We sell gifts and desk accessories under our own brand and have them made by a contract factory. For next season we want an astronaut figure for desks and bedsides that is a wireless speaker, alarm clock and night light in one.

1. Volume: 100,000 a year. A contract line puts it together by hand with ordinary tools, and must be able to test it before it is closed.
2. Looks: a standing astronaut in full suit from every side, with a large round helmet and a friendly lit face inside. Off-white, with metallic blue trim and some bright metal. No seam may cross the face or the clock.
3. Size: at most 135 mm wide, 130 mm deep and 190 mm high. At most 450 g.
4. Sound: 6 W output, with no buzz or rattle at full volume. It plays from a phone by Bluetooth, from FM radio and from microSD cards (11 x 15 x 1 mm), and takes hands-free calls.
5. Power: 6 hours of cordless play at ordinary room level. It recharges within 8 hours from a 5 V, 1 A supply through a USB Type-C plug, with the clock lit.
6. Clock: readable from 1.5 m, and it keeps time when the speaker is switched off.
7. Night light: a soft coloured glow. No lamp may be seen from straight ahead.
8. Controls: power, mode, plus and minus on the front. Pressing one with a finger until it clicks must not tip the figure.
9. Handling: people will pick it up by whatever comes to hand. Nothing may come off under a 10 N pull.
10. Service: the battery can be changed with a small screwdriver, without breaking anything.
11. Use: dry indoor rooms only.

The designer's answer:

**Six watts from a small chest**

I start with the sound, because it fills most of the body. A driver small enough for this figure is 40 mm across and 4 ohm. For 6 W it needs a peak of √(2 x 6 x 4) = 6.9 V. A single lithium cell, full at 4.2 V, gives a bridge amplifier only 4.2² / (2 x 4) = 2.2 W. Two cells in series would nearly do, but then the 5 V inlet can't charge them without a converter of its own. So I take one cell and step it up to 7.5 V, which allows 7.5² / 8 = 7.0 W before losses.

The cell is a protected pouch of 3.7 V and 1.8 Ah, or 6.7 Wh. Six hours of play leaves 6.7 / 6 = 1.1 W on average, for sound, electronics and lights together. At a steady 6 W the cell gives about 2.5 A and lasts 1.8 / 2.5 = 0.7 h. Charging at 0.5 A takes 1.8 / 0.5 = 3.6 h plus the tail. The rest of the inlet's current feeds clock and lights by a separate path, so the charge can end while they are lit.

Where does the driver go? In the chest it competes with the clock and the keys: 40 + 24 + 8.7 = 73 mm of height, on a torso 58 mm high below the shoulders. So it fires backward through the astronaut's backpack, by 61 holes of 2 mm. The high notes then reach the listener off the wall behind. Without a wall they will be weak, so the buyer must still be asked.

From front to back the torso now stacks like this: clock and chest board, main board, cell, speaker cup, driver, grille. The cell gets 13 mm between main board and cup. The pouch is 10 mm thick, and a 4 mm foam pad squeezed to 3 mm holds it and lets it swell. A round 18 mm cell would push the driver at least 5 mm further back, and so move weight toward the edge over which the figure tips.

The cup closes the space behind the driver into a sealed box, so that sound pressure doesn't rattle the keys or reach the microphone. Eight ribs in it press the driver on a foam ring, squeezed from 2.5 to 1.7 mm. The box holds only about 18 cm³ by my estimate, so there will be little bass below 300 Hz, which is also for the buyer to judge.

**Keeping it on its feet**

The keys sit 37.8 mm above the desk, and a finger pushes them level and backward. I estimate the centre of mass 5 mm behind the middle plane. The legs alone reach 14.5 mm back, so even with support at their very edge the figure tips at 0.405 x 9.81 x 9.5 / 37.8 = 1.0 N. The switch alone takes 1.0 N. I therefore run a heel out behind each leg, and the rear sole pads end 23 mm back. Now it tips at 0.405 x 9.81 x 18 / 37.8 = 1.9 N, against an estimated 1.1 to 1.4 N at the click. If the build comes out a tenth lighter, 1.7 N is left, and 1.5 N for a push on a key's upper edge, 4 mm higher. That margin is thin.

The four keys are one moulded strip. Each hangs on a thin cranked arm and moves 0.35 mm, 0.1 mm of play and 0.25 mm of switch travel. Loose caps would be four pieces to place instead of one, and free to rattle.

**One seam**

Left and right shells would put the seam down the face and the clock. I split body, helmet and inner head into front and rear on one plane instead, so that the seam runs over the sides. The card slot opens on it in the left arm and the USB socket in the right.

At 100,000 a year the shells are injection moulded in ABS, which takes paint, chrome and glue. Body and helmet walls are 2.2 mm, with about 1 degree of draft along the pull. The body's long screw bosses are cored through to the wall so that they leave no sink marks. Blue toes, hands, collar and visor rim are separate pieces, so no shell needs masking for paint. The two collar halves are the same piece.

**A head that lights up**

The helmet is a 103 mm ball. The visor is part of a concentric sphere, moulded in clear polycarbonate. Thermoforming would thin it over its 40 mm of depth and leave an edge to trim. A blue rim covers the visor's edge and carries the ears.

The face is a smoked lens. Behind it, sixteen blue LEDs shine through a light guide with one pin for each dot. The LED board is flat and the face is curved, so the pins make up the difference.

For the night light, four colour LEDs sit on a board 30 mm across behind the 64 mm wide head. They light a white bowl, and the head hides them from the front.

The neck is oblong, 28 x 20 mm, so it can't turn. Its flange reaches 4.2 mm out under the shoulders, and two lugs screw to the body's rear, which keeps the head on when the body is open. A solid silicone air hose with a barb at each end joins backpack and helmet.

**Boards, leads and the line**

There are four boards: main, chest, eyes and night light. Driver, cell, display, microphone, switches, sockets and 34 thread-forming screws of 2.2 mm are bought. A clock chip with its own crystal stays on when the power key switches off.

Six plugged leads join everything. The chest lead is 125 mm long and lies folded, so the line can plug and test the two body halves side by side. The head's lead runs down through the neck.

Face, head, liner and helmet are built first, and the clock and keys go into the body's front. Driver, cup, cell and main board go into the rear, then the helmet. The cell is plugged last, and four screws close the body. The hand caps are glued to the front shell only, so the rear draws off past them.

**Against the brief**

- Volume and line: met. Every moulded piece suits the volume, and the test comes before closing.
- Looks: met. No seam crosses face or clock.
- Size: met, at 118 mm over the ears, 115 mm from visor to hose and 170 mm high, within 135, 130 and 190 mm.
- Mass: met on my budget of 405 g, against 450 g.
- Sources and calls: to be tested. The Bluetooth chip's pin numbers are still assumed and must be checked before boards are ordered.
- 6 W: to be tested. The voltage is there if bridge and leads lose under 7.5 - 6.9 = 0.6 V; if not, the rail must rise. Crests draw about 4.7 A through a 3.5 A fuse from a 3.6 A cell, and fuse and cell protection must ride them out, or the step-up needs more capacitance.
- Buzz: to be tested. Foam pads press the clock's loose pieces and the light guide.
- Six hours: to be tested. It holds only up to an average of 1.1 W. Digits, eyes and night light at their full 0.3 A take 0.3 x 3.7 = 1.1 W by themselves, so they must be dimmed or off for most of that time.
- Charging: met, at 3.6 h plus the tail, of 8 h allowed.
- Clock: the digits are 10.5 mm high, 24 minutes of arc at 1.5 m, which is ample where a normal eye needs about 5. Brightness through the smoked lens is to be tested. Timekeeping when off is met until the cell runs flat; the Bluetooth chip's standby current, which sets that time, must be worked out. The alarm isn't shown: firmware must wake the amplifier for it.
- Night light: met from straight ahead. Evenness is to be tested.
- Tipping: not shown. A light build pushed at a key's upper edge has 1.5 N against 1.4 N, on an estimated centre of mass. Balance and click force must be measured, and heels and rear pads run further back if they fall short. A harder shove will tip it.
- 10 N pull: to be tested. The hose is the weak point, at an estimated 15 N for each end.
- Battery: met. Four body screws and four board screws free the cell.
- Dry rooms: met. The open grille and ports have no water rating.

design.py (build123d, millimetres) builds the pieces and their assembly, and ends with product, the parts list, where each made piece names the folder of its shop programs. Its other words: bodies: what moves as one, the first standing still; joins: how the copies of a body hold; joints: a tree, each at 0 in the pose drawn; holds_by: the pair that keeps a setting, or hand, or load; stops: copies that meet at the end of a range; followers: pushed along until they touch; cables: drawn only; order: each copy with the way it comes from, and how far; show: about six seconds of the product at work; limbs: a latch, tab or flap that bends as part of its piece; yearly: how many are made in a year; spec: the ratings, loads, sizes and flows of such a product. Part 1 of 2:

FILE: design.py
import functools
import math

from build123d import *


# The figure looks along -y. All shells part on the plane y = 0 and are drawn from their moulds along y.
FRONT, REAR = -1, 1
HANDS = (1, -1)  # the figure's left side, then its right
DRAFT, POST_DRAFT, SHUT_OFF = 1.0, 0.8, 3.0  # the last where steel shuts on steel
SLOPE = math.tan(math.radians(DRAFT))
WALL = 2.2
LIP_STEP, LIP_HIGH, LIP_PLAY = 1.25, 1.6, 0.1  # the locating lip on each front shell
REVEAL = 0.2  # the seam line
BOARD, BOARD_CORNER = 1.2, 0.8
FOAM, FOAM_FITTED, PRESSURE_PAD = 2.5, 1.7, (8, 4, 1)  # EVA sheet for the gasket, and for the pads that keep loose pieces from buzzing: length, width, corner

# Thread-forming screws ST2.2 and their bosses
SCREW, SHORT, LONG = 2.2, 6.5, 9.5
PILOT, CLEAR, BOSS, PIN_DRAFT = 1.85, 2.5, 4.8, 0.55  # the last on the pins that core a long boss to the wall
WELL, WELL_WALL, WELL_FLOOR = 4.8, 1.3, 1.8

# Rounded bodies: x and z of the centre, lean, half width, depth to the front and the rear, height up and down,
# and how full the plan and the elevation are (0.71 is an ellipse).
TORSO = (0, 53.3, 0, 37.7, 35.2, 35, 30.5, 38.6, 0.74, 0.87)
ARM = (38.2, 46.5, 15.5, 12.4, 16.6, 12.4, 25.8, 16.7, 0.71, 0.71)
LEG = (18.1, 21, 0, 16.4, 21, 14.5, 45, 68, 0.78, 0.71)
HEEL = (18.1, 4, 0, 15.2, 0, 25, 32, 20, 0.74, 0.71)  # long enough to stand against a key press
TOE = (18.1, 2.2, 0, 14.7, 17.9, 0, 14.4, 9, 0.71, 0.8)
HEAD = (0, -7, 0, 32, 31.5, 18, 32.6, 32.1, 1.6, 1.65)  # about the helmet's centre
BOWL = (0, -7, 0, 36.2, 0, 35, 46, 38, 0.9, 1.45)  # the liner behind the head
ARM_BLEND, LEG_BLEND, PACK_BLEND = 4, 1.5, 3

# Body
SHOULDER_Z, SOLE_Z, SOLE_EDGE = 73, 0.7, 1.4
WRIST = 6  # below the arm's centre, along the arm
HAND_WALL, HAND_POST, HAND_POST_OUT = 1.8, 5, 3.5
TOE_Y, TOE_WALL, TOE_HEM_Z, TOE_SCREW_Z, TOE_SCREW_Y = -6.5, 1.6, -0.2, 7.2, -10.3
TOE_SEAT = (-29.5, -5.5, 19)  # y and z of its centre, radius
PAD, PAD_CORNER, PAD_Y = (17, 18, 1.5), 8, {FRONT: -10.8, REAR: 14}  # width, length, thickness: two under each foot
PACK = (50.4, 52, 47.4, 41)  # width, height, z of its middle, depth
PACK_CORNER, PACK_EDGE, PACK_DRAFT = 16.5, 9.5, 1.5
BODY_SCREWS = [(hand * x, z, y) for x, z, y in ((30.7, 47.5, 3.2), (21, 14, -3)) for hand in HANDS]  # x, z, where the bosses meet
NECK = (28, 20)  # oblong, so that the collar cannot turn
NECK_FLANGE, NECK_Z, CHIN_Z = 4.2, 68.3, 76.6
NECK_SCREWS, NECK_LUG = [(hand * 22, 67.9) for hand in HANDS], (16, 5.4, 2.6)  # two lugs on the flange: x of the root, width, y of the back
NECK_PLAY, NECK_RIB = 0.2, (4, 0.45, 0.04)  # under the shoulders, and the crush ribs that take it up: x, radius, squeeze
COLLAR_R, COLLAR_TOP, COLLAR_WALL = 32.4, 77.4, 1.4
COLLAR_SEAT = (8, 12.5, 26.5, 1.2)  # ribs that bear on chin and shoulders: x, from and to how far off the seam, thickness
AERIAL_FORK = (24, 25, -4, 2, 1.3)  # two posts in the left leg: x, z, y of their tips, diameter, gap

# Chest
CLOCK = (23.2, 12, 55.7, 2.45)  # half width, half height, z of its middle, how full
BEZEL_WIDE, BEZEL_PROUD, BEZEL_FLANGE, CLOCK_PLAY = 2.3, 0.9, 1.2, 0.15
SURROUND = (0.75, 0.4)  # the sunk border round the bezel: width, depth
LENS_SUNK, LENS_WALL, LENS_EDGE, MASK_FLOOR = 0.3, 1.7, 1.3, -24
LENS_FLAT = 21.85  # flats behind the bezel leave room for the lens's gate
MASK_BACK, MASK_PAD_X = -14.8, 21.1  # its rim stands clear of the board, on two pads
TAIL_NOTCH = (6.4, 6.2, 2.1)  # in that rim, over the soldered tails of the chest board's socket: width, height, depth
DIGITS = (27, 14, 8, 56.2, -28.5)  # the module's width, height and depth, z of its middle, y of its face
DIGIT_PLAY, DIGIT_SPACER = 0.45, (19, 14.2, 1.1, 1)  # in the mask's window; the spacer's width, height, wall and pin holes
DIGIT_X, DIGIT, SEGMENT = (-9.6, -4, 4, 9.6), (3.7, 4.8), 0.9
DIGIT_PINS, DIGIT_HOLE = [(2.54 * (k - 2.5), row * 5.08) for row in (-1, 1) for k in range(6)[::-row]], 0.8
KEY_X, KEY_Z, KEY_D, KEY_HOLE, KEY_PROUD = (-16.5, -5.5, 5.5, 16.5), 37.8, 8, 8.7, 0.5
KEY_NAMES = ("power", "mode", "plus", "minus")
KEY_BACK, KEY_ARM, KEY_ROOT_Z = -17.2, (1.6, 0.9), 26.6  # spring arms: width and thickness
KEY_CRANK = (-4.2, 2.5, 31.3, 1.4)  # each arm is cranked, so that its key can go straight in: root and end outward of the key, z of the cross leg, bend radius
SWITCH, SWITCH_TRAVEL, KEY_PLAY = (6, 1.8, 2.5), 0.25, 0.1  # width, height of the case and of the plunger
MIC_HOLE_Z, MIC_HOLE, MIC_DIMPLE = 69.9, 1.2, (-31.6, 70.5, 1.4)  # the ball that dishes the pinhole's mouth: y, z, radius
MIC_Z, MIC_Y, MIC, BOOT, BOOT_BORE = 69.6, -28, (3, 1.5), (4.2, 3), 1.4  # capsule and its boot
BOOT_RIB = (1.75, 0.9, 0.25)  # two ribs on the clock mask press the boot on its seat: x, thickness, squeeze
CHEST_Y = -14.5  # the chest board's front face
KEY_SCREWS = [(hand * 5.5, 24.6) for hand in HANDS]
CHEST_SCREWS = KEY_SCREWS + [(hand * 25.3, 44.5) for hand in HANDS]

# Backpack and main board
DRIVER_Z, DRIVER_D, DRIVER_Y, DRIVER_RIM, DRIVER_DEEP, CONE_TRAVEL = 47, 40, 35.4, 2, 18, 1
GASKET, CLOTH = (40, 33.6), (33, 0.5)
GRILLE_HOLE, GRILLE_PITCH, GRILLE_RINGS = 2, 3.6, 4
CUP_Y, CUP_MOUTH, CUP_WALL, CUP_GAP, CUP_TOP_GAP = 15.6, 31, 1.5, 0.12, 0.5  # sealant fills the gap round its mouth, which is wider on top for its gate
CUP_FLUTE, CUP_RIB = 5.2, (5, 17.9, 1)  # room for a screw's head; the ribs that clamp the driver: how far off the middle, from what radius, thickness
CUP_LEAD_HOLES, CUP_LEAD_HOLE = [(hand * 1.2, 27.6) for hand in HANDS], 1.2  # closed with the same sealant
CRADLE, CRADLE_HIGH, CELL_PLAY = [(0, 1, 14), (7, -1, 7), (-7, -1, 7)], 7, 0.3  # the walls above and below the cell: x, side, width
CUP_SCREWS = [(hand * x, DRIVER_Z + z) for x, z in ((12, 20), (16.5, -16.5)) for hand in HANDS]
CELL, CELL_GUARD, CELL_Z = (50, 34, 10), (3, 30, 7), 48  # 103450 pouch cell, and the taped protection board on its end
CELL_PAD, CELL_PAD_CORNER = (46, 26, 4), 2  # soft PU foam holds the cell, keeps the board's heat off it and lets it swell
MAIN_Y = 1.4  # the main board's front face
MAIN_SCREWS = [(hand * x, z) for x, z in ((30.2, 63.2), (24, 27)) for hand in HANDS]
PORT = (47.2, 58, 25)  # x and z where the card slot opens, and its slant
CARD_SUNK, CARD_HOLDER = 2.9, (12, 1.4, 11.4)  # microSD card, 11 x 15 x 1: it stands 4 out of its holder, and 1.2 out of the arm
CARD_SLOT = [(-1, 13, -2.9, 2.2), (1.8, 11.5, -0.05, 1.1), (4, 11.5, -0.05, 1.1)]  # a funnel whose front is a scoop for a nail: depth, length, y of its front and rear
WING, TONGUES, TONGUE_PLAY = (14.8, 3.8), {1: (14, 2), -1: (11.2, 1.9)}, 0.2  # the board's ends: width, and depth below the arm's surface
USB_OPENING, USB_FLAT, USB_SUNK, USB = (9.4, 3.7), 0.4, 0.65, (8.94, 3.26, 7.3)  # USB Type-C receptacle

# Helmet, about its own centre
HELMET_Z, HELMET_R, VISOR_R, VISOR_WALL = 118.5, 51.5, 48.8, 1.8
RIM_PATH = [(-90, 45.5), (-60, 51), (-45, 58.5), (-30, 68), (-15, 77), (0, 82), (20, 81), (40, 75.5), (60, 69.5), (90, 65.5)]  # degrees round the y axis, and from the front
RIM_WIDE, RIM_CREST, RIM_EDGE = 8.2, 54.2, 3.3
VISOR_EDGE, VISOR_LEDGE = -0.7, -3.5  # degrees from the rim's middle
VISOR_END, LEDGE_END = -9.15, -12  # y at which visor and ledge end under the ears
RIM_PEGS, RIM_PEG = (62, 118, -58, -122), (2, 5)
EAR_FLAT, EAR_R, EAR_X, DISC_D, DISC_PEG = 49.4, 14, 56.2, 17.7, 3
EAR_ROOT, RIM_BLEND = 36, 1  # x at which the ear's boss starts, inside the helmet; where the rim's bows run into it
DISC_FLAT = (0.45, 4)  # depth and height of the flat that sinks the disc's gate
GRIP, GRIP_SLANT = (6, 3, 1.6, 2.9), 50  # the ear's grip bar: width at its root and crest, height at its ends and middle
HELMET_SCREWS = [(44.6 * math.cos(math.radians(a)), 44.6 * math.sin(math.radians(a))) for a in (90, -40, -140)]
HELMET_CORE_Y = -16.5  # their bosses are cored this far
HELMET_TIE = (1.1, 5, 1.2)  # a rib from each boss to the wall: its middle as a multiple of the screw's radius, length, thickness
LINER_WALL, HOOD_Z = 1.6, -23  # the liner is open below this height, for the leads
HOSE_D, HOSE_X, HOSE_HOLE, HOSE_WEB = 6, 17.5, 4.8, 1.6
HOSE_BARB = (5.8, 4, 2.2)  # its shoulder and its tip across, and its length
HOSE_NECK, HOSE_LEAD_IN = (5.1, 1.9), (0.5, 30)  # the neck seals its hole and leaves room past the barb: across, length; the hole's chamfer: depth, angle
HOSE_LOW, HOSE_HIGH = (37, 63.3), (43.8, 104.7)  # y and z of its shoulders
HOSE_BENDS = [(44.4, HOSE_LOW[1], 7), (49.3, 75.3, 25), (59.3, 87.5, 25), (67.6, HOSE_HIGH[1], 7.5)]  # y and z of the corner, radius

# Inner head, about the helmet's centre
FACE_LENS, FACE_MASK, MASK_FLAT = 1.4, 1.6, 28.1  # the mask's flats leave room for its gate
FACE = (29.8, -13.8, 23.6, -16, 1.55)  # half width, bottom and top at this y, how full
FACE_FLARE = (0.45, 0.22, 1.4)  # of its seat at the sides and top, at the bottom, and behind that y
EYE_X, EYE_Z, EYE_PITCH, EYE_DOT = 10.8, 2, (3.15, 3.5), 2.3
EYE_DOTS = [(hand * EYE_X + i * EYE_PITCH[0], EYE_Z + j * EYE_PITCH[1]) for hand in HANDS for i, j in ((-1.5, -1), (-1.5, 0), (-0.5, 0), (-0.5, 1), (0.5, 1), (0.5, 0), (1.5, 0), (1.5, -1))]
EYE_Y, EYE_BOARD, GUIDE_Y = -20, (47, 19.6), (-24, -22.8)
EYE_SCREWS = [(0, EYE_Z + way * 6.4) for way in (1, -1)]
HEAD_SCREWS, HEAD_SCREW_Y = [(hand * 13, z) for z in (16, -11.2) for hand in HANDS], -13
LINER_SCREWS, LINER_SCREW_Y = [(19.5, HEAD[1]), (-19.5, HEAD[1]), (0, 14)], 27
LIGHT_Y, LIGHT_D = 25, 30  # the night-light board
LIGHT_SCREWS = [(0, HEAD[1] + way * 10.5) for way in (1, -1)]

# Wire plugs: pitch, length over the pins, depth, socket height, plug height
SIGNAL, POWER = (1.25, 3, 3.2, 4.2, 5.7), (2, 3.9, 4.5, 6, 8.6)  # Molex PicoBlade 53047, JST PH
# The main board's sockets are surface-mounted, so that its back is bare toward the cell: length over the pins, depth, height
SURFACE = {SIGNAL: (3, 3.7, 4.7), POWER: (5.95, 5, 6.6)}  # Molex PicoBlade 53398, JST PH-SM4-TB
MAIN_PLUGS = {"cell": (POWER, 5, -24, 37.5, 90), "speaker": (POWER, 2, 15.5, 27.8, 180), "chest": (SIGNAL, 8, 14.5, 61, 180), "head": (SIGNAL, 6, -5, 56.5, 180)}  # kind, pins, x, z, turn
CHEST_PLUGS = {"chest": (SIGNAL, 8, 14.5, 48.5, 0), "microphone": (SIGNAL, 2, -16, 58, 0)}
EYE_PLUGS = {"head": (SIGNAL, 6, -20.5, EYE_Z, 90), "light": (SIGNAL, 3, 20.5, EYE_Z, 90)}
LIGHT_PLUGS = {"light": (SIGNAL, 3, 0, HEAD[1], 0)}


def egg(size, sides, wall=0.0, hand=1, y=0.0, slope=0.0):
    """A rounded body of conic sections, widest on the seam: its front half, its rear half or both, less a wall all round; slope adds draft to a boxy one."""
    x, z, lean, wide, front, rear, up, down, plan, rise = size
    corner = ((1, 0), (1, 1), (0, 1))
    weights = [[u * v for v in (1, plan, 1)] for u in (1, rise, 1)]
    quarters = [(way * (wide - wall), high) for way in (1, -1) for high in (up - wall, wall - down)]
    depths = [side * ((rear if side == REAR else front) - wall) for side in sides]
    faces = [Face.make_bezier_surface([[(a * r * p * (1 - abs(b / a) * q * slope), b * r * q, c * h * (1 - abs(b / c) * r * q * slope)) for p, q in corner] for r, h in corner], weights)
             for a, c in quarters for b in depths]
    if len(sides) == 1:
        faces.append(Face(Wire([Edge.make_bezier(*[(a * r, 0, c * h) for r, h in corner], weights=[1, rise, 1]) for a, c in quarters])))
    return Solid(Shell(faces)).fix().moved(Location((hand * x, y, z), (0, -hand * lean, 0)))


def ball(radius):
    """A sphere with its poles on the y axis."""
    return Solid.make_sphere(radius, Plane((0, 0, 0), x_dir=(0, 0, -1), z_dir=(0, 1, 0)))


def across(y, x=0.0, z=0.0):
    """A sketch plane square to the pull, in which x and y are the figure's x and z."""
    return Plane((x, y, z), x_dir=(1, 0, 0), z_dir=(0, -1, 0))


def beyond(point, normal):
    """All that lies on the side of a plane to which its normal points."""
    return Solid.make_box(400, 400, 200, Plane(point, z_dir=normal)).moved(Location(Plane(point, z_dir=normal).from_local_coords((-200, -200, 0)) - Vector(point)))


def past(y, side):
    return beyond((0, y, 0), (0, side, 0))


def level(z, side, up, draft=DRAFT):
    """All above (up = 1) or below (-1) a level that has draft away from the seam."""
    return beyond((0, 0, z), (0, side * math.tan(math.radians(draft)), up))


def post(x, z, tip, root, d, draft=POST_DRAFT):
    """A round post or hole along y: d across at its tip, and wider toward its root."""
    plane, high = Plane((x, tip, z), x_dir=(0, 0, 1), z_dir=(0, root - tip, 0)), abs(root - tip)
    if not draft:
        return Solid.make_cylinder(d / 2, high, plane)
    return Solid.make_cone(d / 2, d / 2 + high * math.tan(math.radians(draft)), high, plane)


def pilot(x, z, mouth, floor):
    """The drafted hole in a boss, in which a screw forms its thread."""
    return post(x, z, floor, mouth, PILOT - 2 * abs(floor - mouth) * math.tan(math.radians(POST_DRAFT)))


def cored(x, z, mouth, room):
    """A pilot that runs on to the wall of that room, so that its boss leaves no sink mark."""
    floor = max((point.Y for point, normal in room.find_intersection_points(Axis((x, 0, z), (0, 1, 0)))), key=abs)
    return post(x, z, mouth, floor, PILOT, -PIN_DRAFT)


def rib(x, z, tip, root, long, thick, turn=0.0, draft=POST_DRAFT):
    """A rib or notch along y: long x thick at its tip, and wider toward its root."""
    more = 2 * abs(root - tip) * math.tan(math.radians(draft))
    return Solid.make_loft([across(y, x, z) * Wire.make_rect(long + k, thick + k).rotate(Axis.Z, turn) for y, k in ((tip, 0), (root, more))], ruled=True)


def squircle(y, wide, low, high, full):
    """An outline between an ellipse and a rectangle, square to the pull."""
    middle = (low + high) / 2
    return Wire([Edge.make_bezier((x, y, middle), (x, y, z), (0, y, z), weights=[1, full, 1]) for x in (wide, -wide) for z in (low, high)])


def seam_face(half):
    return half.faces().filter_by(Plane.XZ).filter_by_position(Axis.Y, -0.01, 0.01).sort_by(SortBy.AREA)[-1]


def lip(room):
    """The front shell's lip; room gives the inside of that shell for any wall."""
    return Solid.extrude(seam_face(room(LIP_STEP)), (0, LIP_HIGH, 0))


def lip_room(inside):
    return Solid.extrude(seam_face(inside), (0, LIP_HIGH + 1, 0))


def rebate(room):
    """The rear shell's seat for the lip."""
    return Solid.extrude(seam_face(room(LIP_STEP - LIP_PLAY)), (0, LIP_HIGH, 0))


def well(x, z, y, far, more=0.0):
    """The counterbore for a screw whose boss ends at y, widened and deepened by more."""
    return post(x, z, y + WELL_FLOOR * (1 - more / WELL_WALL), far, WELL + 2 * more)


def blend(body, limbs, radius):
    """Limbs grown on to a body, with the creases between them rounded."""
    whole = body.fuse(*limbs).solid()
    skins = [body.shell(), Compound([limb.shell() for limb in limbs])]
    ends = [face for limb in limbs for face in limb.faces().filter_by(GeomType.PLANE) if abs(face.normal_at().Z) > 0.9 and abs(face.center().X) > PACK[0] / 2]
    creases = [edge for edge in whole.edges().filter_by(GeomType.BSPLINE) if abs((edge @ 0.5).Y) > 0.01
               and all(skin.distance_to(edge @ 0.5) < 0.001 for skin in skins) and all(end.distance_to(edge @ 0.5) > 0.001 for end in ends)]
    return whole.fillet(radius, creases).solid()


def neck(more, low, high, draft=0.0):
    """The oblong neck between two heights, grown by more all round."""
    with BuildPart() as shape:
        with BuildSketch(Plane.XY.offset(low)):
            SlotOverall(NECK[0] + 2 * more, NECK[1] + 2 * more)
        extrude(amount=high - low, taper=draft)
    return shape.part


def arm_frame(hand):
    return Location((hand * ARM[0], 0, ARM[1]), (0, -hand * ARM[2], 0))


def port_frame(hand):
    """At the mouth of the card slot (left) or the USB opening (right): x points out of the arm, z to the front."""
    slant = math.radians(PORT[2])
    return Plane((hand * PORT[0], 0, PORT[1]), x_dir=(hand * math.cos(slant), 0, math.sin(slant)), z_dir=(0, -1, 0))


def arm(hand, side, wall=0.0):
    return egg(ARM, (side,), wall, hand).cut(arm_frame(hand) * level(wall - WRIST, side, -1)).solid()


def leg(hand, side, wall=0.0):
    shape = egg(LEG, (side,), wall, hand)
    return shape.fuse(egg(HEEL, (side,), wall, hand)).solid() if side == REAR else shape


def backpack(wall=0.0):
    with BuildPart() as pack:
        with BuildSketch(across(0, 0, PACK[2])):
            RectangleRounded(PACK[0] - 2 * wall, PACK[1] - 2 * wall, PACK_CORNER - wall)
        extrude(amount=wall - PACK[3], taper=PACK_DRAFT)
        fillet(pack.faces().sort_by(Axis.Y)[-1].edges(), PACK_EDGE - wall)
    return pack.part.solid()


def toe_seat(more=0.0):
    return Solid.make_cylinder(TOE_SEAT[2] + more, 100, Plane((-50, TOE_SEAT[0], TOE_SEAT[1]), x_dir=(0, 0, -1), z_dir=(1, 0, 0)))


def clock_window(more, wide_at=FRONT):
    """The clock's outline, grown by more and drawn along y, with draft toward the other side."""
    wide, high, z, full = CLOCK
    sizes = [(y, more + wide_at * (y + 30) * SLOPE) for y in (-40, CHEST_Y + 1)]
    return Solid.make_loft([squircle(y, wide + k, z - high - k, z + high + k, full) for y, k in sizes], ruled=True)


def chest(wall):
    return egg(TORSO, (FRONT,), wall)


@functools.cache
def body_skin(side):
    """Torso, arms, legs and backpack on one side of the seam."""
    skin = egg(TORSO, (side,))
    if side == REAR:
        skin = blend(skin, [backpack()], PACK_BLEND)
    skin = blend(skin, [arm(hand, side) for hand in HANDS], ARM_BLEND)
    skin = blend(skin, [leg(hand, side) for hand in HANDS], LEG_BLEND)
    with BuildPart() as body:
        add(skin)
        add([level(SHOULDER_Z, side, 1), beyond((0, 0, SOLE_Z), (0, 0, -1))], mode=Mode.SUBTRACT)
        fillet([edge for edge in body.edges().filter_by_position(Axis.Z, 0, SOLE_Z + 0.01) if abs((edge @ 0.5).Y) > 0.01], SOLE_EDGE)
        if side == FRONT:
            add(toe_seat(), mode=Mode.SUBTRACT)
    return body.part


@functools.cache
def body_room(side, wall=WALL):
    with BuildPart() as room:
        add(egg(TORSO, (side,), wall))
        for hand in HANDS:
            add(arm(hand, side, wall))
            add(leg(hand, side, wall))
        if side == REAR:
            add(backpack(wall))
        else:
            add(toe_seat(wall), mode=Mode.SUBTRACT)
        add([level(SHOULDER_Z - wall, side, 1), level(PAD[2] + wall * 0.8, side, -1)], mode=Mode.SUBTRACT)
    return room.part


def card_slot(side):
    """One shell's half of the funnel, open toward the other shell."""
    spans = [(depth, long, (front, 3) if side == FRONT else (-3, rear)) for depth, long, front, rear in CARD_SLOT]
    return Solid.make_loft([port_frame(1) * Wire.make_polygon([(-depth, i * long / 2, -span[j]) for i, j in ((-1, 0), (1, 0), (1, 1), (-1, 1))]) for depth, long, span in spans], ruled=True)


def card_guide(side):
    """Carries the funnel's throat on toward the card holder."""
    long, deep, (front, rear) = CARD_SLOT[-1][1] - 0.3, CARD_SUNK - 0.15, CARD_SLOT[-1][2:]
    near, far = (front, -6) if side == FRONT else (rear, MAIN_Y + BOARD)
    ends = (deep, deep + 6 * SLOPE) if side == FRONT else (TONGUES[1][1] - TONGUE_PLAY,) * 2
    return Solid.make_loft([port_frame(1) * Wire.make_polygon([(-x, i * long / 2, -y) for x, i in ((1, -1), (1, 1), (end, 1), (end, -1))]) for y, end in zip((near, far), ends)], ruled=True)


def seam_openings(side):
    """What both body shells leave open on their seam: neck, wrists, card slot and USB opening."""
    with BuildPart() as openings:
        add(neck(COLLAR_WALL + 0.3, SHOULDER_Z - 5, SHOULDER_Z + 2))
        for hand in HANDS:
            add(arm_frame(hand) * Solid.make_cylinder(HAND_POST / 2 + 0.12, WALL + 2, Plane((hand * HAND_POST_OUT, 0, -WRIST - 1))))
        add(card_slot(side))
        with BuildSketch(port_frame(-1) * Location(Plane((-4, 0, USB[1] / 2 - MAIN_Y), x_dir=(0, 1, 0), z_dir=(1, 0, 0)))):
            SlotOverall(*USB_OPENING)
            if side == FRONT:  # straight on through the lip
                Rectangle(*USB_OPENING, align=(Align.CENTER, Align.MAX))
        extrude(amount=8)
    return openings.part


def pad_recesses(side):
    with BuildPart() as recesses:
        with BuildSketch():
            with Locations(*[(hand * LEG[0], PAD_Y[side]) for hand in HANDS]):
                RectangleRounded(PAD[0] + 0.4, PAD[1] + 0.4, PAD_CORNER + 0.2)
        extrude(amount=PAD[2])
    return recesses.part


def plug_flat(side):
    """A flat round the USB opening, so that a Type-C plug's grip, 0.45 ahead of the receptacle, goes right home."""
    port = port_frame(-1)
    return beyond(port.from_local_coords((-USB_FLAT, 0, 0)), port.x_dir + (0, side * SLOPE, 0))


def tongue_room(hand):
    """A pocket in the arm's wall for the main board's end."""
    wide, deep = TONGUES[hand]
    with BuildPart() as pocket:
        with BuildSketch(port_frame(hand).offset(-MAIN_Y - BOARD - 0.15)):
            with Locations((TONGUE_PLAY - deep, 0)):
                RectangleRounded(4, wide + 2 * TONGUE_PLAY, BOARD_CORNER + TONGUE_PLAY, align=(Align.MAX, Align.CENTER))
        extrude(amount=MAIN_Y + BOARD + 0.15)
    return pocket.part


def lip_gap(hand):
    """The front shell's lip stops square on each side of the main board's end."""
    wide = TONGUES[hand][0] + 2 * TONGUE_PLAY
    return port_frame(hand) * Solid.make_box(6, wide, LIP_HIGH + 1, Plane((-6, -wide / 2, -LIP_HIGH - 1)))


def toe_screw_pad(hand, more=0.0):
    """The socket in the toe's seat that takes the cap's post."""
    return post(hand * LEG[0], TOE_SCREW_Z, TOE_SCREW_Y - WELL_FLOOR * (1 - more / WELL_WALL), -26, BOSS + 0.3 + 2 * more)


def make_body_front():
    skin, room = body_skin(FRONT), body_room(FRONT)
    core = body_room(FRONT, WALL / 2)
    fork_x, fork_z, fork_y, fork_d, fork_gap = AERIAL_FORK
    with BuildPart() as inside:
        add([post(x, z, y, -36, BOSS) for x, z, y in BODY_SCREWS])
        add([post(x, z, CHEST_Y, -36, BOSS) for x, z in CHEST_SCREWS])
        add([post(x, z, KEY_BACK - KEY_ARM[1], -36, BOSS + 1.2) for x, z in KEY_SCREWS])
        add([toe_screw_pad(hand, WELL_WALL) for hand in HANDS])
        add(post(0, MIC_Z, MIC_Y + BOOT[1] - 0.6, -36, BOOT[0] + 2.4).cut(level(MIC_Z - 2.2, REAR, -1)))
        add([post(fork_x + way * (fork_d + fork_gap) / 2, fork_z, fork_y, -36, fork_d, DRAFT / 2) for way in (1, -1)])
        add(past(-3, REAR).fuse(core), mode=Mode.INTERSECT)
    with BuildPart() as shell:
        add(skin)
        for hand in HANDS:  # the sole runs on under the toe cap
            add(egg(TOE, (FRONT,), TOE_WALL + 0.2, hand, TOE_Y).cut(level(PAD[2] + 1.8, FRONT, 1), beyond((0, 0, SOLE_Z), (0, 0, -1))) & toe_seat(0.5))
        add(lip(lambda wall: body_room(FRONT, wall)))
        add([room, lip_room(room)], mode=Mode.SUBTRACT)
        add(inside.part)
        add([seam_openings(FRONT), pad_recesses(FRONT), plug_flat(FRONT)], mode=Mode.SUBTRACT)
        add([lip_gap(hand) for hand in HANDS], mode=Mode.SUBTRACT)
        add(card_guide(FRONT).cut(card_slot(FRONT)) & core)
        add(clock_window(CLOCK_PLAY, REAR), mode=Mode.SUBTRACT)
        add(clock_window(SURROUND[0]).cut(chest(SURROUND[1]), past(-24, REAR)), mode=Mode.SUBTRACT)
        add([post(x, KEY_Z + 0.15, -20, -37, KEY_HOLE, 0) for x in KEY_X], mode=Mode.SUBTRACT)
        add([post(0, MIC_Z, MIC_Y, 0, BOOT[0]), post(0, MIC_HOLE_Z, MIC_Y + 1, -36, MIC_HOLE)], mode=Mode.SUBTRACT)
        add(Location((0, *MIC_DIMPLE[:2])) * ball(MIC_DIMPLE[2]), mode=Mode.SUBTRACT)
        add([cored(x, z, y, room) for x, z, y in BODY_SCREWS], mode=Mode.SUBTRACT)
        add([cored(x, z, CHEST_Y, room) for x, z in CHEST_SCREWS], mode=Mode.SUBTRACT)
        for hand in HANDS:
            add([toe_screw_pad(hand), post(hand * LEG[0], TOE_SCREW_Z, TOE_SCREW_Y + 1, -16, CLEAR, 0)], mode=Mode.SUBTRACT)
    return shell.part


def grille_holes():
    return [(ring * GRILLE_PITCH * math.sin(a), DRIVER_Z + ring * GRILLE_PITCH * math.cos(a))
            for ring in range(GRILLE_RINGS + 1) for a in [k * math.pi / (3 * ring or 1) for k in range(6 * ring or 1)]]


def hose_socket(x, z, y, more=0.0):
    """The recess for a shoulder of the hose, widened and deepened by more."""
    return post(x, z, y - HOSE_WEB * more / WELL_WALL, y + 10, HOSE_D + 0.2 + 2 * more)


def hose_hole(z, y):
    """Through the web of a hose socket, with a lead-in for the barb."""
    deep, angle = HOSE_LEAD_IN
    return post(HOSE_X, z, y - deep, y - HOSE_WEB - 0.4, HOSE_HOLE, 0).fuse(post(HOSE_X, z, y - deep, y + 0.2, HOSE_HOLE, angle))


def barb_room(z, y):
    """Behind the web of a hose socket, for the barb to spread in."""
    return post(HOSE_X, z, y - HOSE_WEB, y - HOSE_WEB - 8, HOSE_BARB[0] + 0.1)


def make_body_rear():
    skin, room = body_skin(REAR), body_room(REAR)
    core = body_room(REAR, WALL / 2)
    inner, seat = PACK[3] - WALL, DRIVER_Y + FOAM_FITTED
    with BuildPart() as inside:
        add(post(0, DRIVER_Z, DRIVER_Y - DRIVER_RIM + 0.4, PACK[3], DRIVER_D + 3))
        add([post(x, z, CUP_MOUTH, PACK[3], BOSS) for x, z in CUP_SCREWS])
        add([post(x, z, MAIN_Y + BOARD, PACK[3], BOSS) for x, z in MAIN_SCREWS])
        add([post(x, z, NECK_LUG[2], PACK[3], BOSS) for x, z in NECK_SCREWS])
        add([rib(x, z + 3, NECK_LUG[2] + 0.3, PACK[3], 2.4, 3) for x, z in NECK_SCREWS])
        add([well(x, z, y, PACK[3], WELL_WALL) for x, z, y in BODY_SCREWS])
        add(hose_socket(HOSE_X, HOSE_LOW[1], HOSE_LOW[0], WELL_WALL))
        add(past(3.1, FRONT).fuse(core), mode=Mode.INTERSECT)
    with BuildPart() as shell:
        add(skin)
        add([room, rebate(lambda wall: body_room(FRONT, wall))], mode=Mode.SUBTRACT)
        add(past(REVEAL, FRONT), mode=Mode.SUBTRACT)
        add([inside.part, card_guide(REAR) & body_room(REAR, 0.9)])
        add([seam_openings(REAR), pad_recesses(REAR), plug_flat(REAR)], mode=Mode.SUBTRACT)
        add([tongue_room(hand) for hand in HANDS], mode=Mode.SUBTRACT)
        add([post(0, DRIVER_Z, seat, DRIVER_Y - DRIVER_RIM + 0.3, DRIVER_D + 0.4), post(0, DRIVER_Z, inner, seat - 1, GASKET[1] + 1)], mode=Mode.SUBTRACT)
        add([post(x, z, inner - 1, PACK[3] + 1, GRILLE_HOLE, 0) for x, z in grille_holes()], mode=Mode.SUBTRACT)
        add([pilot(x, z, CUP_MOUTH, CUP_MOUTH + 5.6) for x, z in CUP_SCREWS], mode=Mode.SUBTRACT)
        add([cored(x, z, MAIN_Y + BOARD, room) for x, z in MAIN_SCREWS] + [cored(x, z, NECK_LUG[2], room) for x, z in NECK_SCREWS], mode=Mode.SUBTRACT)
        for x, z, y in BODY_SCREWS:
            add([well(x, z, y, PACK[3]), post(x, z, y, y + 3, CLEAR, 0)], mode=Mode.SUBTRACT)
        add([hose_socket(HOSE_X, HOSE_LOW[1], HOSE_LOW[0]), hose_hole(HOSE_LOW[1], HOSE_LOW[0])], mode=Mode.SUBTRACT)
        add(barb_room(HOSE_LOW[1], HOSE_LOW[0]), mode=Mode.SUBTRACT)
    return shell.part


def hand_blank(wall=0.0):
    """The end of the left arm, about the arm's centre and axis."""
    return egg((0, 0, 0, *ARM[3:]), (FRONT, REAR), wall)


def hand_hollow(more):
    """Where the torso and the hip hollow the hand; behind the seam it runs straight, so that the body's rear draws off past it."""
    halves = [egg(size, (FRONT,), -more - k) for size, k in ((TORSO, 0), (LEG, 0.3))]
    return [arm_frame(1).inverse() * half.fuse(Solid.extrude(seam_face(half), (0, ARM[5] + 2, 0))) for half in halves]


def make_left_hand_cap():
    with BuildPart() as cap:
        add(hand_blank())
        add(hand_blank(HAND_WALL), mode=Mode.SUBTRACT)
        add(beyond((0, 0, -WRIST - 0.05), (0, 0, 1)), mode=Mode.SUBTRACT)
        with BuildSketch(Plane((HAND_POST_OUT, 0, WALL - WRIST))) as top:
            Circle(HAND_POST / 2)
        add(Solid.extrude_taper(top.sketch.face(), (0, 0, -14), -DRAFT / 2) & hand_blank(HAND_WALL / 2))
        with Locations((HAND_POST_OUT, 0, WALL - WRIST)):
            Hole(1.4, depth=9.6)
        add(hand_hollow(0.15), mode=Mode.SUBTRACT)
    return cap.part


def make_right_hand_cap():
    with BuildPart() as cap:
        add(mirror(make_left_hand_cap(), Plane.YZ, mode=Mode.PRIVATE))
    return cap.part


def toe(wall=0.0):
    return egg((0, *TOE[1:]), (FRONT,), wall, y=TOE_Y)


def make_toe_cap():
    with BuildPart() as cap:
        add(toe())
        add(toe(TOE_WALL), mode=Mode.SUBTRACT)
        add(toe_seat(-0.05), mode=Mode.INTERSECT)
        add(level(TOE_HEM_Z, FRONT, -1, SHUT_OFF), mode=Mode.SUBTRACT)
        tip = TOE_SCREW_Y - WELL_FLOOR
        add(post(0, TOE_SCREW_Z, tip, -30, BOSS) & toe(TOE_WALL / 2))
        add(pilot(0, TOE_SCREW_Z, tip, tip - 8.5), mode=Mode.SUBTRACT)
    return cap.part


def make_sole_pad():
    with BuildPart() as pad:
        with BuildSketch():
            RectangleRounded(PAD[0], PAD[1], PAD_CORNER)
        extrude(amount=PAD[2])
    return pad.part


def make_collar():
    """The front half; the rear half is the same piece."""
    under, foot = CHIN_Z - 0.05 - COLLAR_WALL, SHOULDER_Z + 0.1
    with BuildPart() as collar:
        with BuildSketch(Plane.XZ):
            with BuildLine():
                Polyline((COLLAR_R - 1.1, COLLAR_TOP), (COLLAR_R - 2.3, CHIN_Z - 0.05), (0, CHIN_Z - 0.05), (0, under), (COLLAR_R - 3, under), (COLLAR_R - 2.8, foot), (COLLAR_R - 1.4, foot))
                ThreePointArc((COLLAR_R - 1.4, foot), (COLLAR_R, under + 0.2), (COLLAR_R - 1.1, COLLAR_TOP))
            make_face()
        revolve(axis=Axis.Z)
        add(neck(COLLAR_WALL + 0.1, SHOULDER_Z - WALL + 0.3, under + 0.5, -DRAFT))  # the skirt that the body shells close on
        add(neck(0.25, SHOULDER_Z - WALL, CHIN_Z, DRAFT), mode=Mode.SUBTRACT)
        add(past(-REVEAL, REAR), mode=Mode.SUBTRACT)
        x, near, far, thick = COLLAR_SEAT
        for hand in HANDS:  # each follows the draft of the shoulders below and of the chin above
            with BuildSketch(Plane.YZ.offset(hand * x)):
                Polygon((-near, SHOULDER_Z - near * SLOPE), (-near, CHIN_Z + near * SLOPE), (-far, CHIN_Z + far * SLOPE), (-far, SHOULDER_Z - far * SLOPE), align=None)
            extrude(amount=thick / 2, both=True)
    return collar.part


def make_clock_bezel():
    with BuildPart() as bezel:
        add(clock_window(0, REAR) & chest(-BEZEL_PROUD))
        add(clock_window(-BEZEL_WIDE), mode=Mode.SUBTRACT)
        add(chest(WALL + BEZEL_FLANGE), mode=Mode.SUBTRACT)
        fillet([edge for edge in bezel.edges() if all(chest(-BEZEL_PROUD).shell().distance_to(edge @ k) < 0.001 for k in (0.1, 0.5, 0.9)) and edge.geom_type == GeomType.BSPLINE and edge.length > 6], 0.9)
        add((clock_window(BEZEL_FLANGE, REAR) & chest(WALL + 0.02)).cut(chest(WALL + BEZEL_FLANGE + 0.2), level(CLOCK[2] + CLOCK[1] - 0.5, REAR, 1), level(CLOCK[2] - CLOCK[1] + 4, REAR, -1)))
        add(clock_window(-LENS_EDGE, REAR) & chest(LENS_SUNK), mode=Mode.SUBTRACT)
    return bezel.part


def make_clock_lens():
    with BuildPart() as lens:
        add(clock_window(-LENS_EDGE - CLOCK_PLAY, REAR) & chest(LENS_SUNK + 0.02))
        add([chest(LENS_SUNK + LENS_WALL), *side_flats(LENS_FLAT, FRONT)], mode=Mode.SUBTRACT)
    return lens.part


def mask_notches():
    """For the two pads, and for the tails at the outer end of the chest lead's socket."""
    (kind, pins, x, z, turn), (wide, high, deep) = CHEST_PLUGS["chest"], TAIL_NOTCH
    pads = [rib(hand * MASK_PAD_X, CLOCK[2], CHEST_Y - FOAM_FITTED, CHEST_Y, PRESSURE_PAD[1], PRESSURE_PAD[0] + 0.6, draft=SHUT_OFF) for hand in HANDS]
    return pads + [rib(x + kind[0] * pins / 2, z, CHEST_Y - deep, CHEST_Y, wide, high, draft=SHUT_OFF)]


def make_clock_mask():
    """A black tray that hides the board; its pads press it, the lens, the bezel and the microphone's boot forward."""
    rib_x, thick, squeeze = BOOT_RIB
    top = CLOCK[2] + CLOCK[1] - LENS_EDGE - 0.9
    with BuildPart() as mask:
        add(clock_window(-LENS_EDGE - 0.45, REAR) & chest(LENS_SUNK + LENS_WALL + 0.02))
        add([rib(hand * rib_x, (top + MIC_Z + 0.3) / 2, MIC_Y + BOOT[1] - squeeze, MASK_BACK + 1, thick, MIC_Z + 0.3 - top) for hand in HANDS])
        add([past(MASK_BACK, REAR), *mask_notches()], mode=Mode.SUBTRACT)
        add(clock_window(-LENS_EDGE - 1.65).cut(past(MASK_FLOOR, REAR)), mode=Mode.SUBTRACT)
        add(clock_window(-LENS_EDGE - 1.75, REAR).cut(past(MASK_FLOOR + 1.4, FRONT)), mode=Mode.SUBTRACT)
        wide, high = (size + 2 * DIGIT_PLAY for size in DIGITS[:2])
        add(rib(0, DIGITS[3], MASK_FLOOR - 0.1, MASK_FLOOR + 1.4, wide, high, draft=0), mode=Mode.SUBTRACT)
        add(rib(0, DIGITS[3], MASK_FLOOR + 0.7, MASK_FLOOR + 1.4, wide, high, draft=25), mode=Mode.SUBTRACT)  # leads the module in
    return mask.part


def make_digit_spacer():
    """Slipped over the digit module's pins, it sets the module's height over the board and bridges its driver."""
    wide, high, wall, hole = DIGIT_SPACER
    tall = CHEST_Y - DIGITS[4] - DIGITS[2]
    with BuildPart() as spacer:
        with BuildSketch():
            RectangleRounded(wide, high, wall + 0.4)
        extrude(amount=tall, taper=DRAFT)
        with BuildSketch():
            RectangleRounded(wide - 2 * wall, high - 2 * wall, 0.4)
        extrude(amount=tall - wall, taper=DRAFT, mode=Mode.SUBTRACT)
        with Locations(*[(x, y, tall) for x, y in DIGIT_PINS]):
            Hole(hole / 2, depth=wall + 0.1)
    return spacer.part


def key_signs():
    """The sunk signs of the power, plus and minus keys; the mode key's letter is left off."""
    with BuildSketch() as signs:
        with Locations((KEY_X[0], 0)):
            Circle(2.2)
            Circle(1.55, mode=Mode.SUBTRACT)
            with Locations((0, 2)):
                Rectangle(2.4, 2.4, mode=Mode.SUBTRACT)
            with Locations((0, 1.3)):
                SlotOverall(2.6, 0.7, rotation=90)
        with Locations((KEY_X[2], 0), (KEY_X[3], 0)):
            SlotOverall(4.2, 0.7)
        with Locations((KEY_X[2], 0)):
            SlotOverall(4.2, 0.7, rotation=90)
    return signs.sketch


def make_key_strip():
    (wide, thick), (root, end, cross, bend) = KEY_ARM, KEY_CRANK
    with BuildPart() as strip:
        with BuildSketch(across(KEY_BACK)):
            for x in KEY_X:
                start, stop = [x + math.copysign(1, x) * out for out in (root, end)]
                with BuildLine(mode=Mode.PRIVATE) as middle:
                    FilletPolyline((start, KEY_ROOT_Z), (start, cross), (stop, cross), (stop, KEY_Z - 2), radius=bend)
                trace(middle.edges(), wide)
        extrude(amount=thick, dir=(0, FRONT, 0))
        for x in KEY_X:
            cap = post(x, KEY_Z, -36, KEY_BACK, KEY_D, DRAFT / 2) & chest(-KEY_PROUD)
            add(cap.fillet(0.5, [edge for edge in cap.edges().filter_by(GeomType.BSPLINE) if chest(-KEY_PROUD).shell().distance_to(edge @ 0.5) < 0.001]))
            add(post(x, KEY_Z, -34, KEY_BACK + 1, KEY_D - 2.4) & chest(0.9), mode=Mode.SUBTRACT)
            add(post(x, KEY_Z, CHEST_Y - SWITCH[2] - KEY_PLAY, -36, 1.8) & chest(0.5))
        with BuildSketch(across(KEY_BACK - thick)):
            with Locations((0, KEY_ROOT_Z)):
                RectangleRounded(2 * (KEY_X[3] + root) + wide + 1.6, 2, 0.5)
        extrude(amount=-2)
        add([post(x, z, CHEST_Y, KEY_BACK - thick, BOSS + 2.6).cut(level(z - 1.4, REAR, -1)) for x, z in KEY_SCREWS])
        add([post(x, z, KEY_BACK - thick, CHEST_Y, BOSS + 0.3) for x, z in KEY_SCREWS], mode=Mode.SUBTRACT)
        add(extrude(across(-25, 0, KEY_Z) * key_signs(), 12, mode=Mode.PRIVATE).cut(chest(0.4 - KEY_PROUD)), mode=Mode.SUBTRACT)
    return strip.part


def make_microphone_boot():
    with BuildPart() as boot:
        Cylinder(BOOT[0] / 2 + 0.08, BOOT[1], align=(Align.CENTER, Align.CENTER, Align.MIN))
        with Locations((0, 0, BOOT[1])):
            CounterBoreHole(BOOT_BORE / 2, MIC[0] / 2 - 0.1, BOOT[1] - 1)
    return boot.part


def rim_way(turn, more=0.0):
    """The direction from the helmet's centre to the middle of the rim, so many degrees round the y axis; more moves it toward the seam."""
    side, turn = (1, turn) if abs(turn) <= 90 else (-1, math.copysign(180, turn) - turn)
    rows = [(-180 - RIM_PATH[1][0], RIM_PATH[1][1]), *RIM_PATH, (180 - RIM_PATH[-2][0], RIM_PATH[-2][1])]
    k = next(k for k in range(1, len(rows) - 2) if turn <= rows[k + 1][0])
    (a, p), (b, q) = rows[k], rows[k + 1]
    rates = [(rows[i + 1][1] - rows[i - 1][1]) / (rows[i + 1][0] - rows[i - 1][0]) * (b - a) for i in (k, k + 1)]
    t = (turn - a) / (b - a)
    open_by = math.radians(more + (1 + 2 * t) * (1 - t) ** 2 * p + t * (1 - t) ** 2 * rates[0] + t * t * (3 - 2 * t) * q + t * t * (t - 1) * rates[1])
    return Vector(side * math.sin(open_by) * math.cos(math.radians(turn)), -math.cos(open_by), math.sin(open_by) * math.sin(math.radians(turn)))


@functools.cache
def visor_zone(more, y):
    """The visor's opening seen from the side and drawn across the helmet: it follows the rim, and ends at y by the ears."""
    points = [(way.Y, way.Z) for way in (rim_way(turn, more) * VISOR_R for turn in (-90, -45, -20, 0, 25, 50, 90))]
    low, high = (points[0][0] - 12, points[0][1] - 9), (points[-1][0] - 6, points[-1][1] + 12)
    with BuildPart() as zone:
        with BuildSketch(Plane.YZ):
            with BuildLine():
                Spline(low, *points, high)
                Polyline(high, (high[0], 90), (-90, 90), (-90, -90), (low[0], -90), low)
            make_face()
        extrude(amount=90, both=True)
        add(past(y, REAR), mode=Mode.SUBTRACT)
    return zone.part


def side_flats(x, side):
    """What lies outside a pair of drafted flats, such as those under the ears."""
    return [beyond((hand * x, 0, 0), (hand, side * SLOPE, 0)) for hand in HANDS]


@functools.cache
def helmet_body(side, wall=0.0):
    """Half of the helmet with its neck, less a wall: a ball with flats under the ears and the chin, and a sunk ledge for the visor."""
    with BuildPart() as half:
        add(ball(HELMET_R - wall))
        add([*side_flats(EAR_FLAT - wall, side), level(CHIN_Z - HELMET_Z + wall, side, -1)], mode=Mode.SUBTRACT)
        if side == FRONT:
            add(visor_zone(VISOR_EDGE + 0.15 + wall * 1.2, VISOR_END + 0.45 + wall).cut(ball(VISOR_R - VISOR_WALL - 0.03 - wall * 0.8)), mode=Mode.SUBTRACT)
        add(neck(-wall, NECK_Z - HELMET_Z - wall, CHIN_Z - HELMET_Z + 4))
        if not wall:
            flange = neck(NECK_FLANGE, NECK_Z - HELMET_Z - 1, SHOULDER_Z - HELMET_Z)
            add(flange.cut(level(SHOULDER_Z - WALL - NECK_PLAY - HELMET_Z, side, 1)))
            add(level(NECK_Z - HELMET_Z, side, -1, SHUT_OFF), mode=Mode.SUBTRACT)
        add(past(0, -side), mode=Mode.SUBTRACT)
    return half.part


def neck_ribs(side):
    """Half-round crush ribs on the flange, which draw the chin and the collar down on the shoulders; their tips taper to lead in."""
    x, radius, squeeze = NECK_RIB
    near, long, lead = NECK[1] / 2 - 0.5, NECK_FLANGE - 0.7, 1
    with BuildPart() as ribs:
        for hand in HANDS:
            with BuildSketch(Plane((hand * x, side * near, SHOULDER_Z - WALL + squeeze - radius - near * SLOPE - HELMET_Z), x_dir=(0, side, -SLOPE), z_dir=(1, 0, 0))) as half:
                Polygon((0, 0), (long + lead, 0), (long + lead, 0.1), (long, radius), (0, radius), align=None)
            revolve(axis=Axis(half.workplanes[0].origin, half.workplanes[0].x_dir))
    return ribs.part


def ear_holes(side):
    """Square notches in the seam for the pegs of the ear discs."""
    wide = DISC_PEG + 0.2
    return [Solid.make_box(6, wide + (side == FRONT), wide, Plane((hand * EAR_FLAT - 3, -wide / 2, -wide / 2))) for hand in HANDS]


def rim_pegs(more=0.0):
    """The pegs behind the rim or, with play, their holes."""
    ways = [rim_way(turn, VISOR_EDGE) * (VISOR_R + 1.3) for turn in RIM_PEGS]
    if more:
        return [post(way.X, way.Z, way.Y + RIM_PEG[1] + 5, way.Y - 6, RIM_PEG[0] + more - 0.14) for way in ways]
    return [post(way.X, way.Z, way.Y + RIM_PEG[1], way.Y - 2.5, RIM_PEG[0]) for way in ways]

def helmet_ties(tip, root):
    """Ribs that tie the screw bosses to the wall."""
    out, long, thick = HELMET_TIE
    return [rib(x * out, z * out, tip, root, long, thick, math.degrees(math.atan2(z, x))) for x, z in HELMET_SCREWS]


def make_helmet_front():
    room = helmet_body(FRONT, WALL)
    with BuildPart() as shell:
        add(helmet_body(FRONT))
        add(lip(lambda wall: helmet_body(FRONT, wall)).cut(beyond((0, 0, CHIN_Z - HELMET_Z), (0, 0, -1))))
        add([room, lip_room(room), visor_zone(VISOR_LEDGE, LEDGE_END)], mode=Mode.SUBTRACT)
        core = helmet_body(FRONT, WALL / 2).cut(visor_zone(VISOR_LEDGE + 0.5, LEDGE_END + 0.5)).fuse(past(-1, REAR))
        add([boss & core for boss in [post(x, z, LIP_HIGH, -25, BOSS) for x, z in HELMET_SCREWS] + helmet_ties(-1.2, -25)])
        add(neck_ribs(FRONT))
        add([post(x, z, LIP_HIGH, HELMET_CORE_Y, PILOT, -PIN_DRAFT) for x, z in HELMET_SCREWS], mode=Mode.SUBTRACT)
        add(ear_holes(FRONT) + rim_pegs(0.25), mode=Mode.SUBTRACT)
    return shell.part


def helmet_wells(more=0.0):
    """The screw wells and the hose's socket in the helmet's rear."""
    y, z = HOSE_HIGH
    return [well(x, k, LIP_HIGH + LINER_WALL, 40, more) for x, k in HELMET_SCREWS] + [hose_socket(HOSE_X, z - HELMET_Z, y, more)]


def make_helmet_rear():
    with BuildPart() as shell:
        add(helmet_body(REAR))
        add(helmet_body(REAR, WALL), mode=Mode.SUBTRACT)
        add(rebate(lambda wall: helmet_body(FRONT, wall)).cut(beyond((0, 0, CHIN_Z - HELMET_Z - 0.1), (0, 0, -1))), mode=Mode.SUBTRACT)
        root, wide, back = NECK_LUG
        with BuildSketch(across(back, 0, -HELMET_Z)):
            for x, z in NECK_SCREWS:
                SlotCenterPoint(((x + math.copysign(root, x)) / 2, z), (x, z), wide)
            with Locations(*NECK_SCREWS):
                Circle(CLEAR / 2, mode=Mode.SUBTRACT)
        extrude(amount=back)
        add(neck_ribs(REAR))
        add(past(REVEAL, FRONT), mode=Mode.SUBTRACT)
        add([boss & helmet_body(REAR, WALL / 2) for boss in helmet_wells(WELL_WALL)])
        add(helmet_wells() + ear_holes(REAR), mode=Mode.SUBTRACT)
        add([post(x, z, LIP_HIGH, LIP_HIGH + 5, CLEAR, 0) for x, z in HELMET_SCREWS], mode=Mode.SUBTRACT)
        add(hose_hole(HOSE_HIGH[1] - HELMET_Z, HOSE_HIGH[0]), mode=Mode.SUBTRACT)
        add(barb_room(HOSE_HIGH[1] - HELMET_Z, HOSE_HIGH[0]), mode=Mode.SUBTRACT)
    return shell.part


def make_visor():
    with BuildPart() as visor:
        add(ball(VISOR_R))
        add(ball(VISOR_R - VISOR_WALL), mode=Mode.SUBTRACT)
        add(visor_zone(VISOR_EDGE, VISOR_END), mode=Mode.INTERSECT)
    return visor.part


def rim_bead(first, last, sunk=0.0):
    """One bow of the rim, from ear to ear; sunk takes that much off all round."""
    sections = []
    for k in range(17):
        turn = first + (last - first) * k / 16
        way, along = rim_way(turn), rim_way(turn + 0.5) - rim_way(turn - 0.5)
        with BuildSketch(Plane(way * (RIM_CREST - 4.5), x_dir=way, z_dir=along)) as section:
            RectangleRounded(9 - 2 * sunk, RIM_WIDE - 2 * sunk, RIM_EDGE - sunk)
        sections.append(section.sketch.face().outer_wire())
    return Solid.make_loft(sections)


def ear_boss(hand, sunk=0.0):
    with BuildPart() as boss:
        with BuildSketch(Plane.XZ):
            with BuildLine():
                crest, flank = (hand * (EAR_X - sunk), DISC_D / 2 + 0.8 - sunk / 2), (hand * (EAR_FLAT + 1), EAR_R - sunk)
                Polyline(flank, (hand * EAR_ROOT, EAR_R - sunk), (hand * EAR_ROOT, 0), (crest[0], 0), crest)
                TangentArc(flank, crest, tangent=(hand, 0))
            make_face()
        revolve(axis=Axis.X)
    return boss.part


def rim_seat(more=0.0):
    """The helmet and the visor that the rim lies on."""
    with BuildPart() as seat:
        add(ball(HELMET_R + 0.04 + more))
        add(Solid.make_box(120, 30, 30, Plane((-60, -1, -15))))
        add([*side_flats(EAR_FLAT + 0.06 + more, FRONT), visor_zone(VISOR_EDGE + 0.05 - more, VISOR_END + 0.05 - more)], mode=Mode.SUBTRACT)
        add(ball(VISOR_R + 0.08 + more))
    return seat.part


def ear_bores():
    return [Solid.make_cone(DISC_D / 2 + 0.1, DISC_D / 2 + 0.1 + 10 * SLOPE, 10, Plane((hand * (EAR_FLAT - 1), 0, 0), z_dir=(hand, 0, 0))) for hand in HANDS]


def make_visor_rim():
    ears, bows = [ear_boss(hand) for hand in HANDS], [rim_bead(9, 171), rim_bead(-176, -4)]
    skins = [Compound([shape.shell() for shape in shapes]) for shapes in (ears, bows)]
    with BuildPart() as rim:
        add(ears)
        add(bows)
        fillet([edge for edge in rim.edges() if all(skin.distance_to(edge @ 0.5) < 0.001 for skin in skins)], RIM_BLEND)
        add(rim_seat(), mode=Mode.SUBTRACT)
        add(rim_pegs())
        add(ear_bores(), mode=Mode.SUBTRACT)
    return rim.part


def make_ear_disc():
    """Along z from the helmet's flat: a cup with a square peg inside and a grip bar outside."""
    high, reach, (root, narrow, low, crest) = EAR_X - EAR_FLAT, DISC_D / 2, GRIP
    with BuildPart() as grip:
        with BuildSketch(Plane.XZ):
            with BuildLine():
                Polyline((reach, high + low), (reach, high), (-reach, high), (-reach, high + low))
                ThreePointArc((-reach, high + low), (0, high + crest), (reach, high + low))
            make_face()
        extrude(amount=root, both=True)
        with BuildSketch(Plane.YZ):
            Polygon((-root / 2, high), (root / 2, high), (narrow / 2, high + crest + 0.1), (-narrow / 2, high + crest + 0.1), align=None)
        extrude(amount=DISC_D, both=True, mode=Mode.INTERSECT)
        with Locations((0, 0, high + 1)):
            Cone(reach - 0.3, reach - 0.8, 5, mode=Mode.INTERSECT)
        fillet([edge for edge in grip.edges() if min((edge @ k).Z for k in (0, 0.5, 1)) > high + 0.5], 0.7)
    with BuildPart() as disc:
        Cone(DISC_D / 2, DISC_D / 2 - high * SLOPE / 2, high, align=(Align.CENTER, Align.CENTER, Align.MIN))
        fillet(disc.edges().filter_by(GeomType.CIRCLE).sort_by(Axis.Z)[-1], 0.4)
        add(grip.part.rotate(Axis.Z, GRIP_SLANT))
        add(beyond((reach - DISC_FLAT[0], 0, 0), (DISC_FLAT[1], 0, -DISC_FLAT[0])), mode=Mode.SUBTRACT)
        Cone(DISC_D / 2 - 1.5, DISC_D / 2 - 1.6, high - 1.5, align=(Align.CENTER, Align.CENTER, Align.MIN), mode=Mode.SUBTRACT)
        with BuildSketch(Plane.XY.offset(-WALL - 0.3)):
            Rectangle(DISC_PEG - 0.06, DISC_PEG - 0.06)
        extrude(amount=high + WALL - 1, taper=-DRAFT / 2)
    return disc.part


def liner_wells(more=0.0):
    return [well(x, z, LINER_SCREW_Y, 40, more) for x, z in LINER_SCREWS]


def make_helmet_liner():
    """A bowl behind the head, whose flange is clamped between the helmet's halves."""
    with BuildPart() as liner:
        add(post(0, 0, LIP_HIGH + LINER_WALL, LIP_HIGH, 2 * (HELMET_R - WALL - 0.4), 0))
        add(egg(BOWL, (REAR,)).cut(past(LIP_HIGH + 0.5, FRONT), level(HOOD_Z, REAR, -1, SHUT_OFF)))
        add(egg(BOWL, (REAR,), LINER_WALL), mode=Mode.SUBTRACT)
        add([*side_flats(EAR_FLAT - WALL - 0.7, REAR), level(HOOD_Z - 12, REAR, -1)], mode=Mode.SUBTRACT)
        core = egg(BOWL, (REAR,), LINER_WALL / 2)
        add([boss & core for boss in liner_wells(WELL_WALL) + [post(x, z, LIGHT_Y + BOARD, 40, BOSS) for x, z in LIGHT_SCREWS]])
        add(liner_wells() + [post(x, z, LINER_SCREW_Y, LINER_SCREW_Y + 3, CLEAR, 0) for x, z in LINER_SCREWS], mode=Mode.SUBTRACT)
        add([pilot(x, z, LIGHT_Y + BOARD, LIGHT_Y + SHORT + 0.8) for x, z in LIGHT_SCREWS], mode=Mode.SUBTRACT)
        add([post(x, z, 0, 5, CLEAR, 0) for x, z in HELMET_SCREWS], mode=Mode.SUBTRACT)
    return liner.part


def head(side, wall=0.0):
    return egg(HEAD, (side,), wall, slope=1.5 * SLOPE)


def face_seat(more=0.0):
    """The flared window in which the face lies."""
    wide, low, high, at, full = FACE
    sides, bottom, behind = FACE_FLARE
    sections = [(at - 20, 20 * sides), (at - 1, sides), (at + 7, sides - 8 * behind)]
    return Solid.make_loft([squircle(y, wide + more + k, low - more - (at - y) * bottom, high + more + k, full) for y, k in sections], ruled=True)


def make_head_front():
    room = head(FRONT, WALL)
    with BuildPart() as shell:
        add(head(FRONT))
        add(lip(lambda wall: head(FRONT, wall)))
        add([room, lip_room(room)], mode=Mode.SUBTRACT)
        add([face_seat(), head_lead_hole()], mode=Mode.SUBTRACT)
    return shell.part


def head_lead_hole():
    """Under the head, over the neck."""
    return Solid.make_cylinder(4, 8, Plane((-5, 0, HEAD[1] - HEAD[7] - 2)))


def head_wells(more=0.0):
    return [well(x, z, HEAD_SCREW_Y, 25, more) for x, z in HEAD_SCREWS]


def make_head_rear():
    with BuildPart() as shell:
        add(head(REAR))
        add([post(x, z, LINER_SCREW_Y, 10, BOSS) for x, z in LINER_SCREWS])
        add([rib(x, z, LINER_SCREW_Y - 0.5, 10, 13, 1.4, 90 if x else 0) for x, z in LINER_SCREWS])
        add([head(REAR, WALL), rebate(lambda wall: head(FRONT, wall))], mode=Mode.SUBTRACT)
        add(past(REVEAL, FRONT), mode=Mode.SUBTRACT)
        add([boss & head(REAR, WALL / 2).fuse(past(1, FRONT)) for boss in head_wells(WELL_WALL)])
        add(head_wells() + [post(x, z, HEAD_SCREW_Y, HEAD_SCREW_Y + 3, CLEAR, 0) for x, z in HEAD_SCREWS], mode=Mode.SUBTRACT)
        add([pilot(x, z, LINER_SCREW_Y, LINER_SCREW_Y - LONG) for x, z in LINER_SCREWS], mode=Mode.SUBTRACT)
        add([head_lead_hole(), post(0, HEAD[1], 10, 25, 9, 0)], mode=Mode.SUBTRACT)
    return shell.part


def make_face_lens():
    with BuildPart() as lens:
        add(head(FRONT) & face_seat(-0.1))
        add(head(FRONT, FACE_LENS - 0.08), mode=Mode.SUBTRACT)
    return lens.part


def make_face_mask():
    with BuildPart() as mask:
        add(head(FRONT, FACE_LENS) & face_seat(-0.03))
        add([head(FRONT, FACE_LENS + FACE_MASK), *side_flats(MASK_FLAT, FRONT)], mode=Mode.SUBTRACT)
        bosses = [post(x, z, HEAD_SCREW_Y, -34, BOSS) for x, z in HEAD_SCREWS] + [post(x, z, EYE_Y, -34, BOSS) for x, z in EYE_SCREWS]
        add([boss & head(FRONT, FACE_LENS + FACE_MASK / 2) for boss in bosses])
        add([pilot(x, z, HEAD_SCREW_Y, HEAD_SCREW_Y - LONG + 0.5) for x, z in HEAD_SCREWS], mode=Mode.SUBTRACT)
        add([pilot(x, z, EYE_Y, EYE_Y - 7) for x, z in EYE_SCREWS], mode=Mode.SUBTRACT)
        add([post(x, z, -22, -34, EYE_DOT + 0.1, 0) for x, z in EYE_DOTS], mode=Mode.SUBTRACT)
    return mask.part


def make_eye_light_guide():
    """A pin for each dot leads the light of its LED through the mask; a pad on its rib holds the pins against the lens."""
    front, back = GUIDE_Y
    with BuildPart() as guide:
        with BuildSketch(across(back, 0, EYE_Z)):
            with Locations((EYE_X, 0), (-EYE_X, 0)):
                RectangleRounded(4 * EYE_PITCH[0] + 0.6, 3 * EYE_PITCH[1] + 4, 3)
            Rectangle(2 * EYE_X, 5)
        extrude(amount=back - front)
        add([post(x, z, front - 7, front, EYE_DOT - 0.2) & head(FRONT, FACE_LENS - 0.06) for x, z in EYE_DOTS])
        add([post(x, z, EYE_Y - 1.1, back, EYE_DOT - 0.3) for x, z in EYE_DOTS])
        add([post(hand * EYE_X, EYE_Z + way * 6, EYE_Y - 0.3, back, 1.6) for hand in HANDS for way in (1, -1)])
        add(rib(0, EYE_Z, EYE_Y - FOAM_FITTED, back, PRESSURE_PAD[0] - 1, 1))
    return guide.part


def make_hose():
    """In the plane x = 0, with a barb at each end. Silicone of 60 Shore A; its ends are wetted with alcohol and pushed in."""
    (barb, tip, long), (waist, reach) = HOSE_BARB, HOSE_NECK
    with BuildPart() as hose:
        with BuildLine(Plane.YZ) as path:
            FilletPolyline(HOSE_LOW, *[bend[:2] for bend in HOSE_BENDS], HOSE_HIGH, radius=[bend[2] for bend in HOSE_BENDS])
        with BuildSketch(across(HOSE_LOW[0], 0, HOSE_LOW[1])):
            Circle(HOSE_D / 2)
        sweep(path=path.line)
        for y, z in (HOSE_LOW, HOSE_HIGH):
            add(post(0, z, y, y - reach, waist, 0))
            add(post(0, z, y - reach - long, y - reach, tip, math.degrees(math.atan((barb - tip) / 2 / long))))
    return hose.part
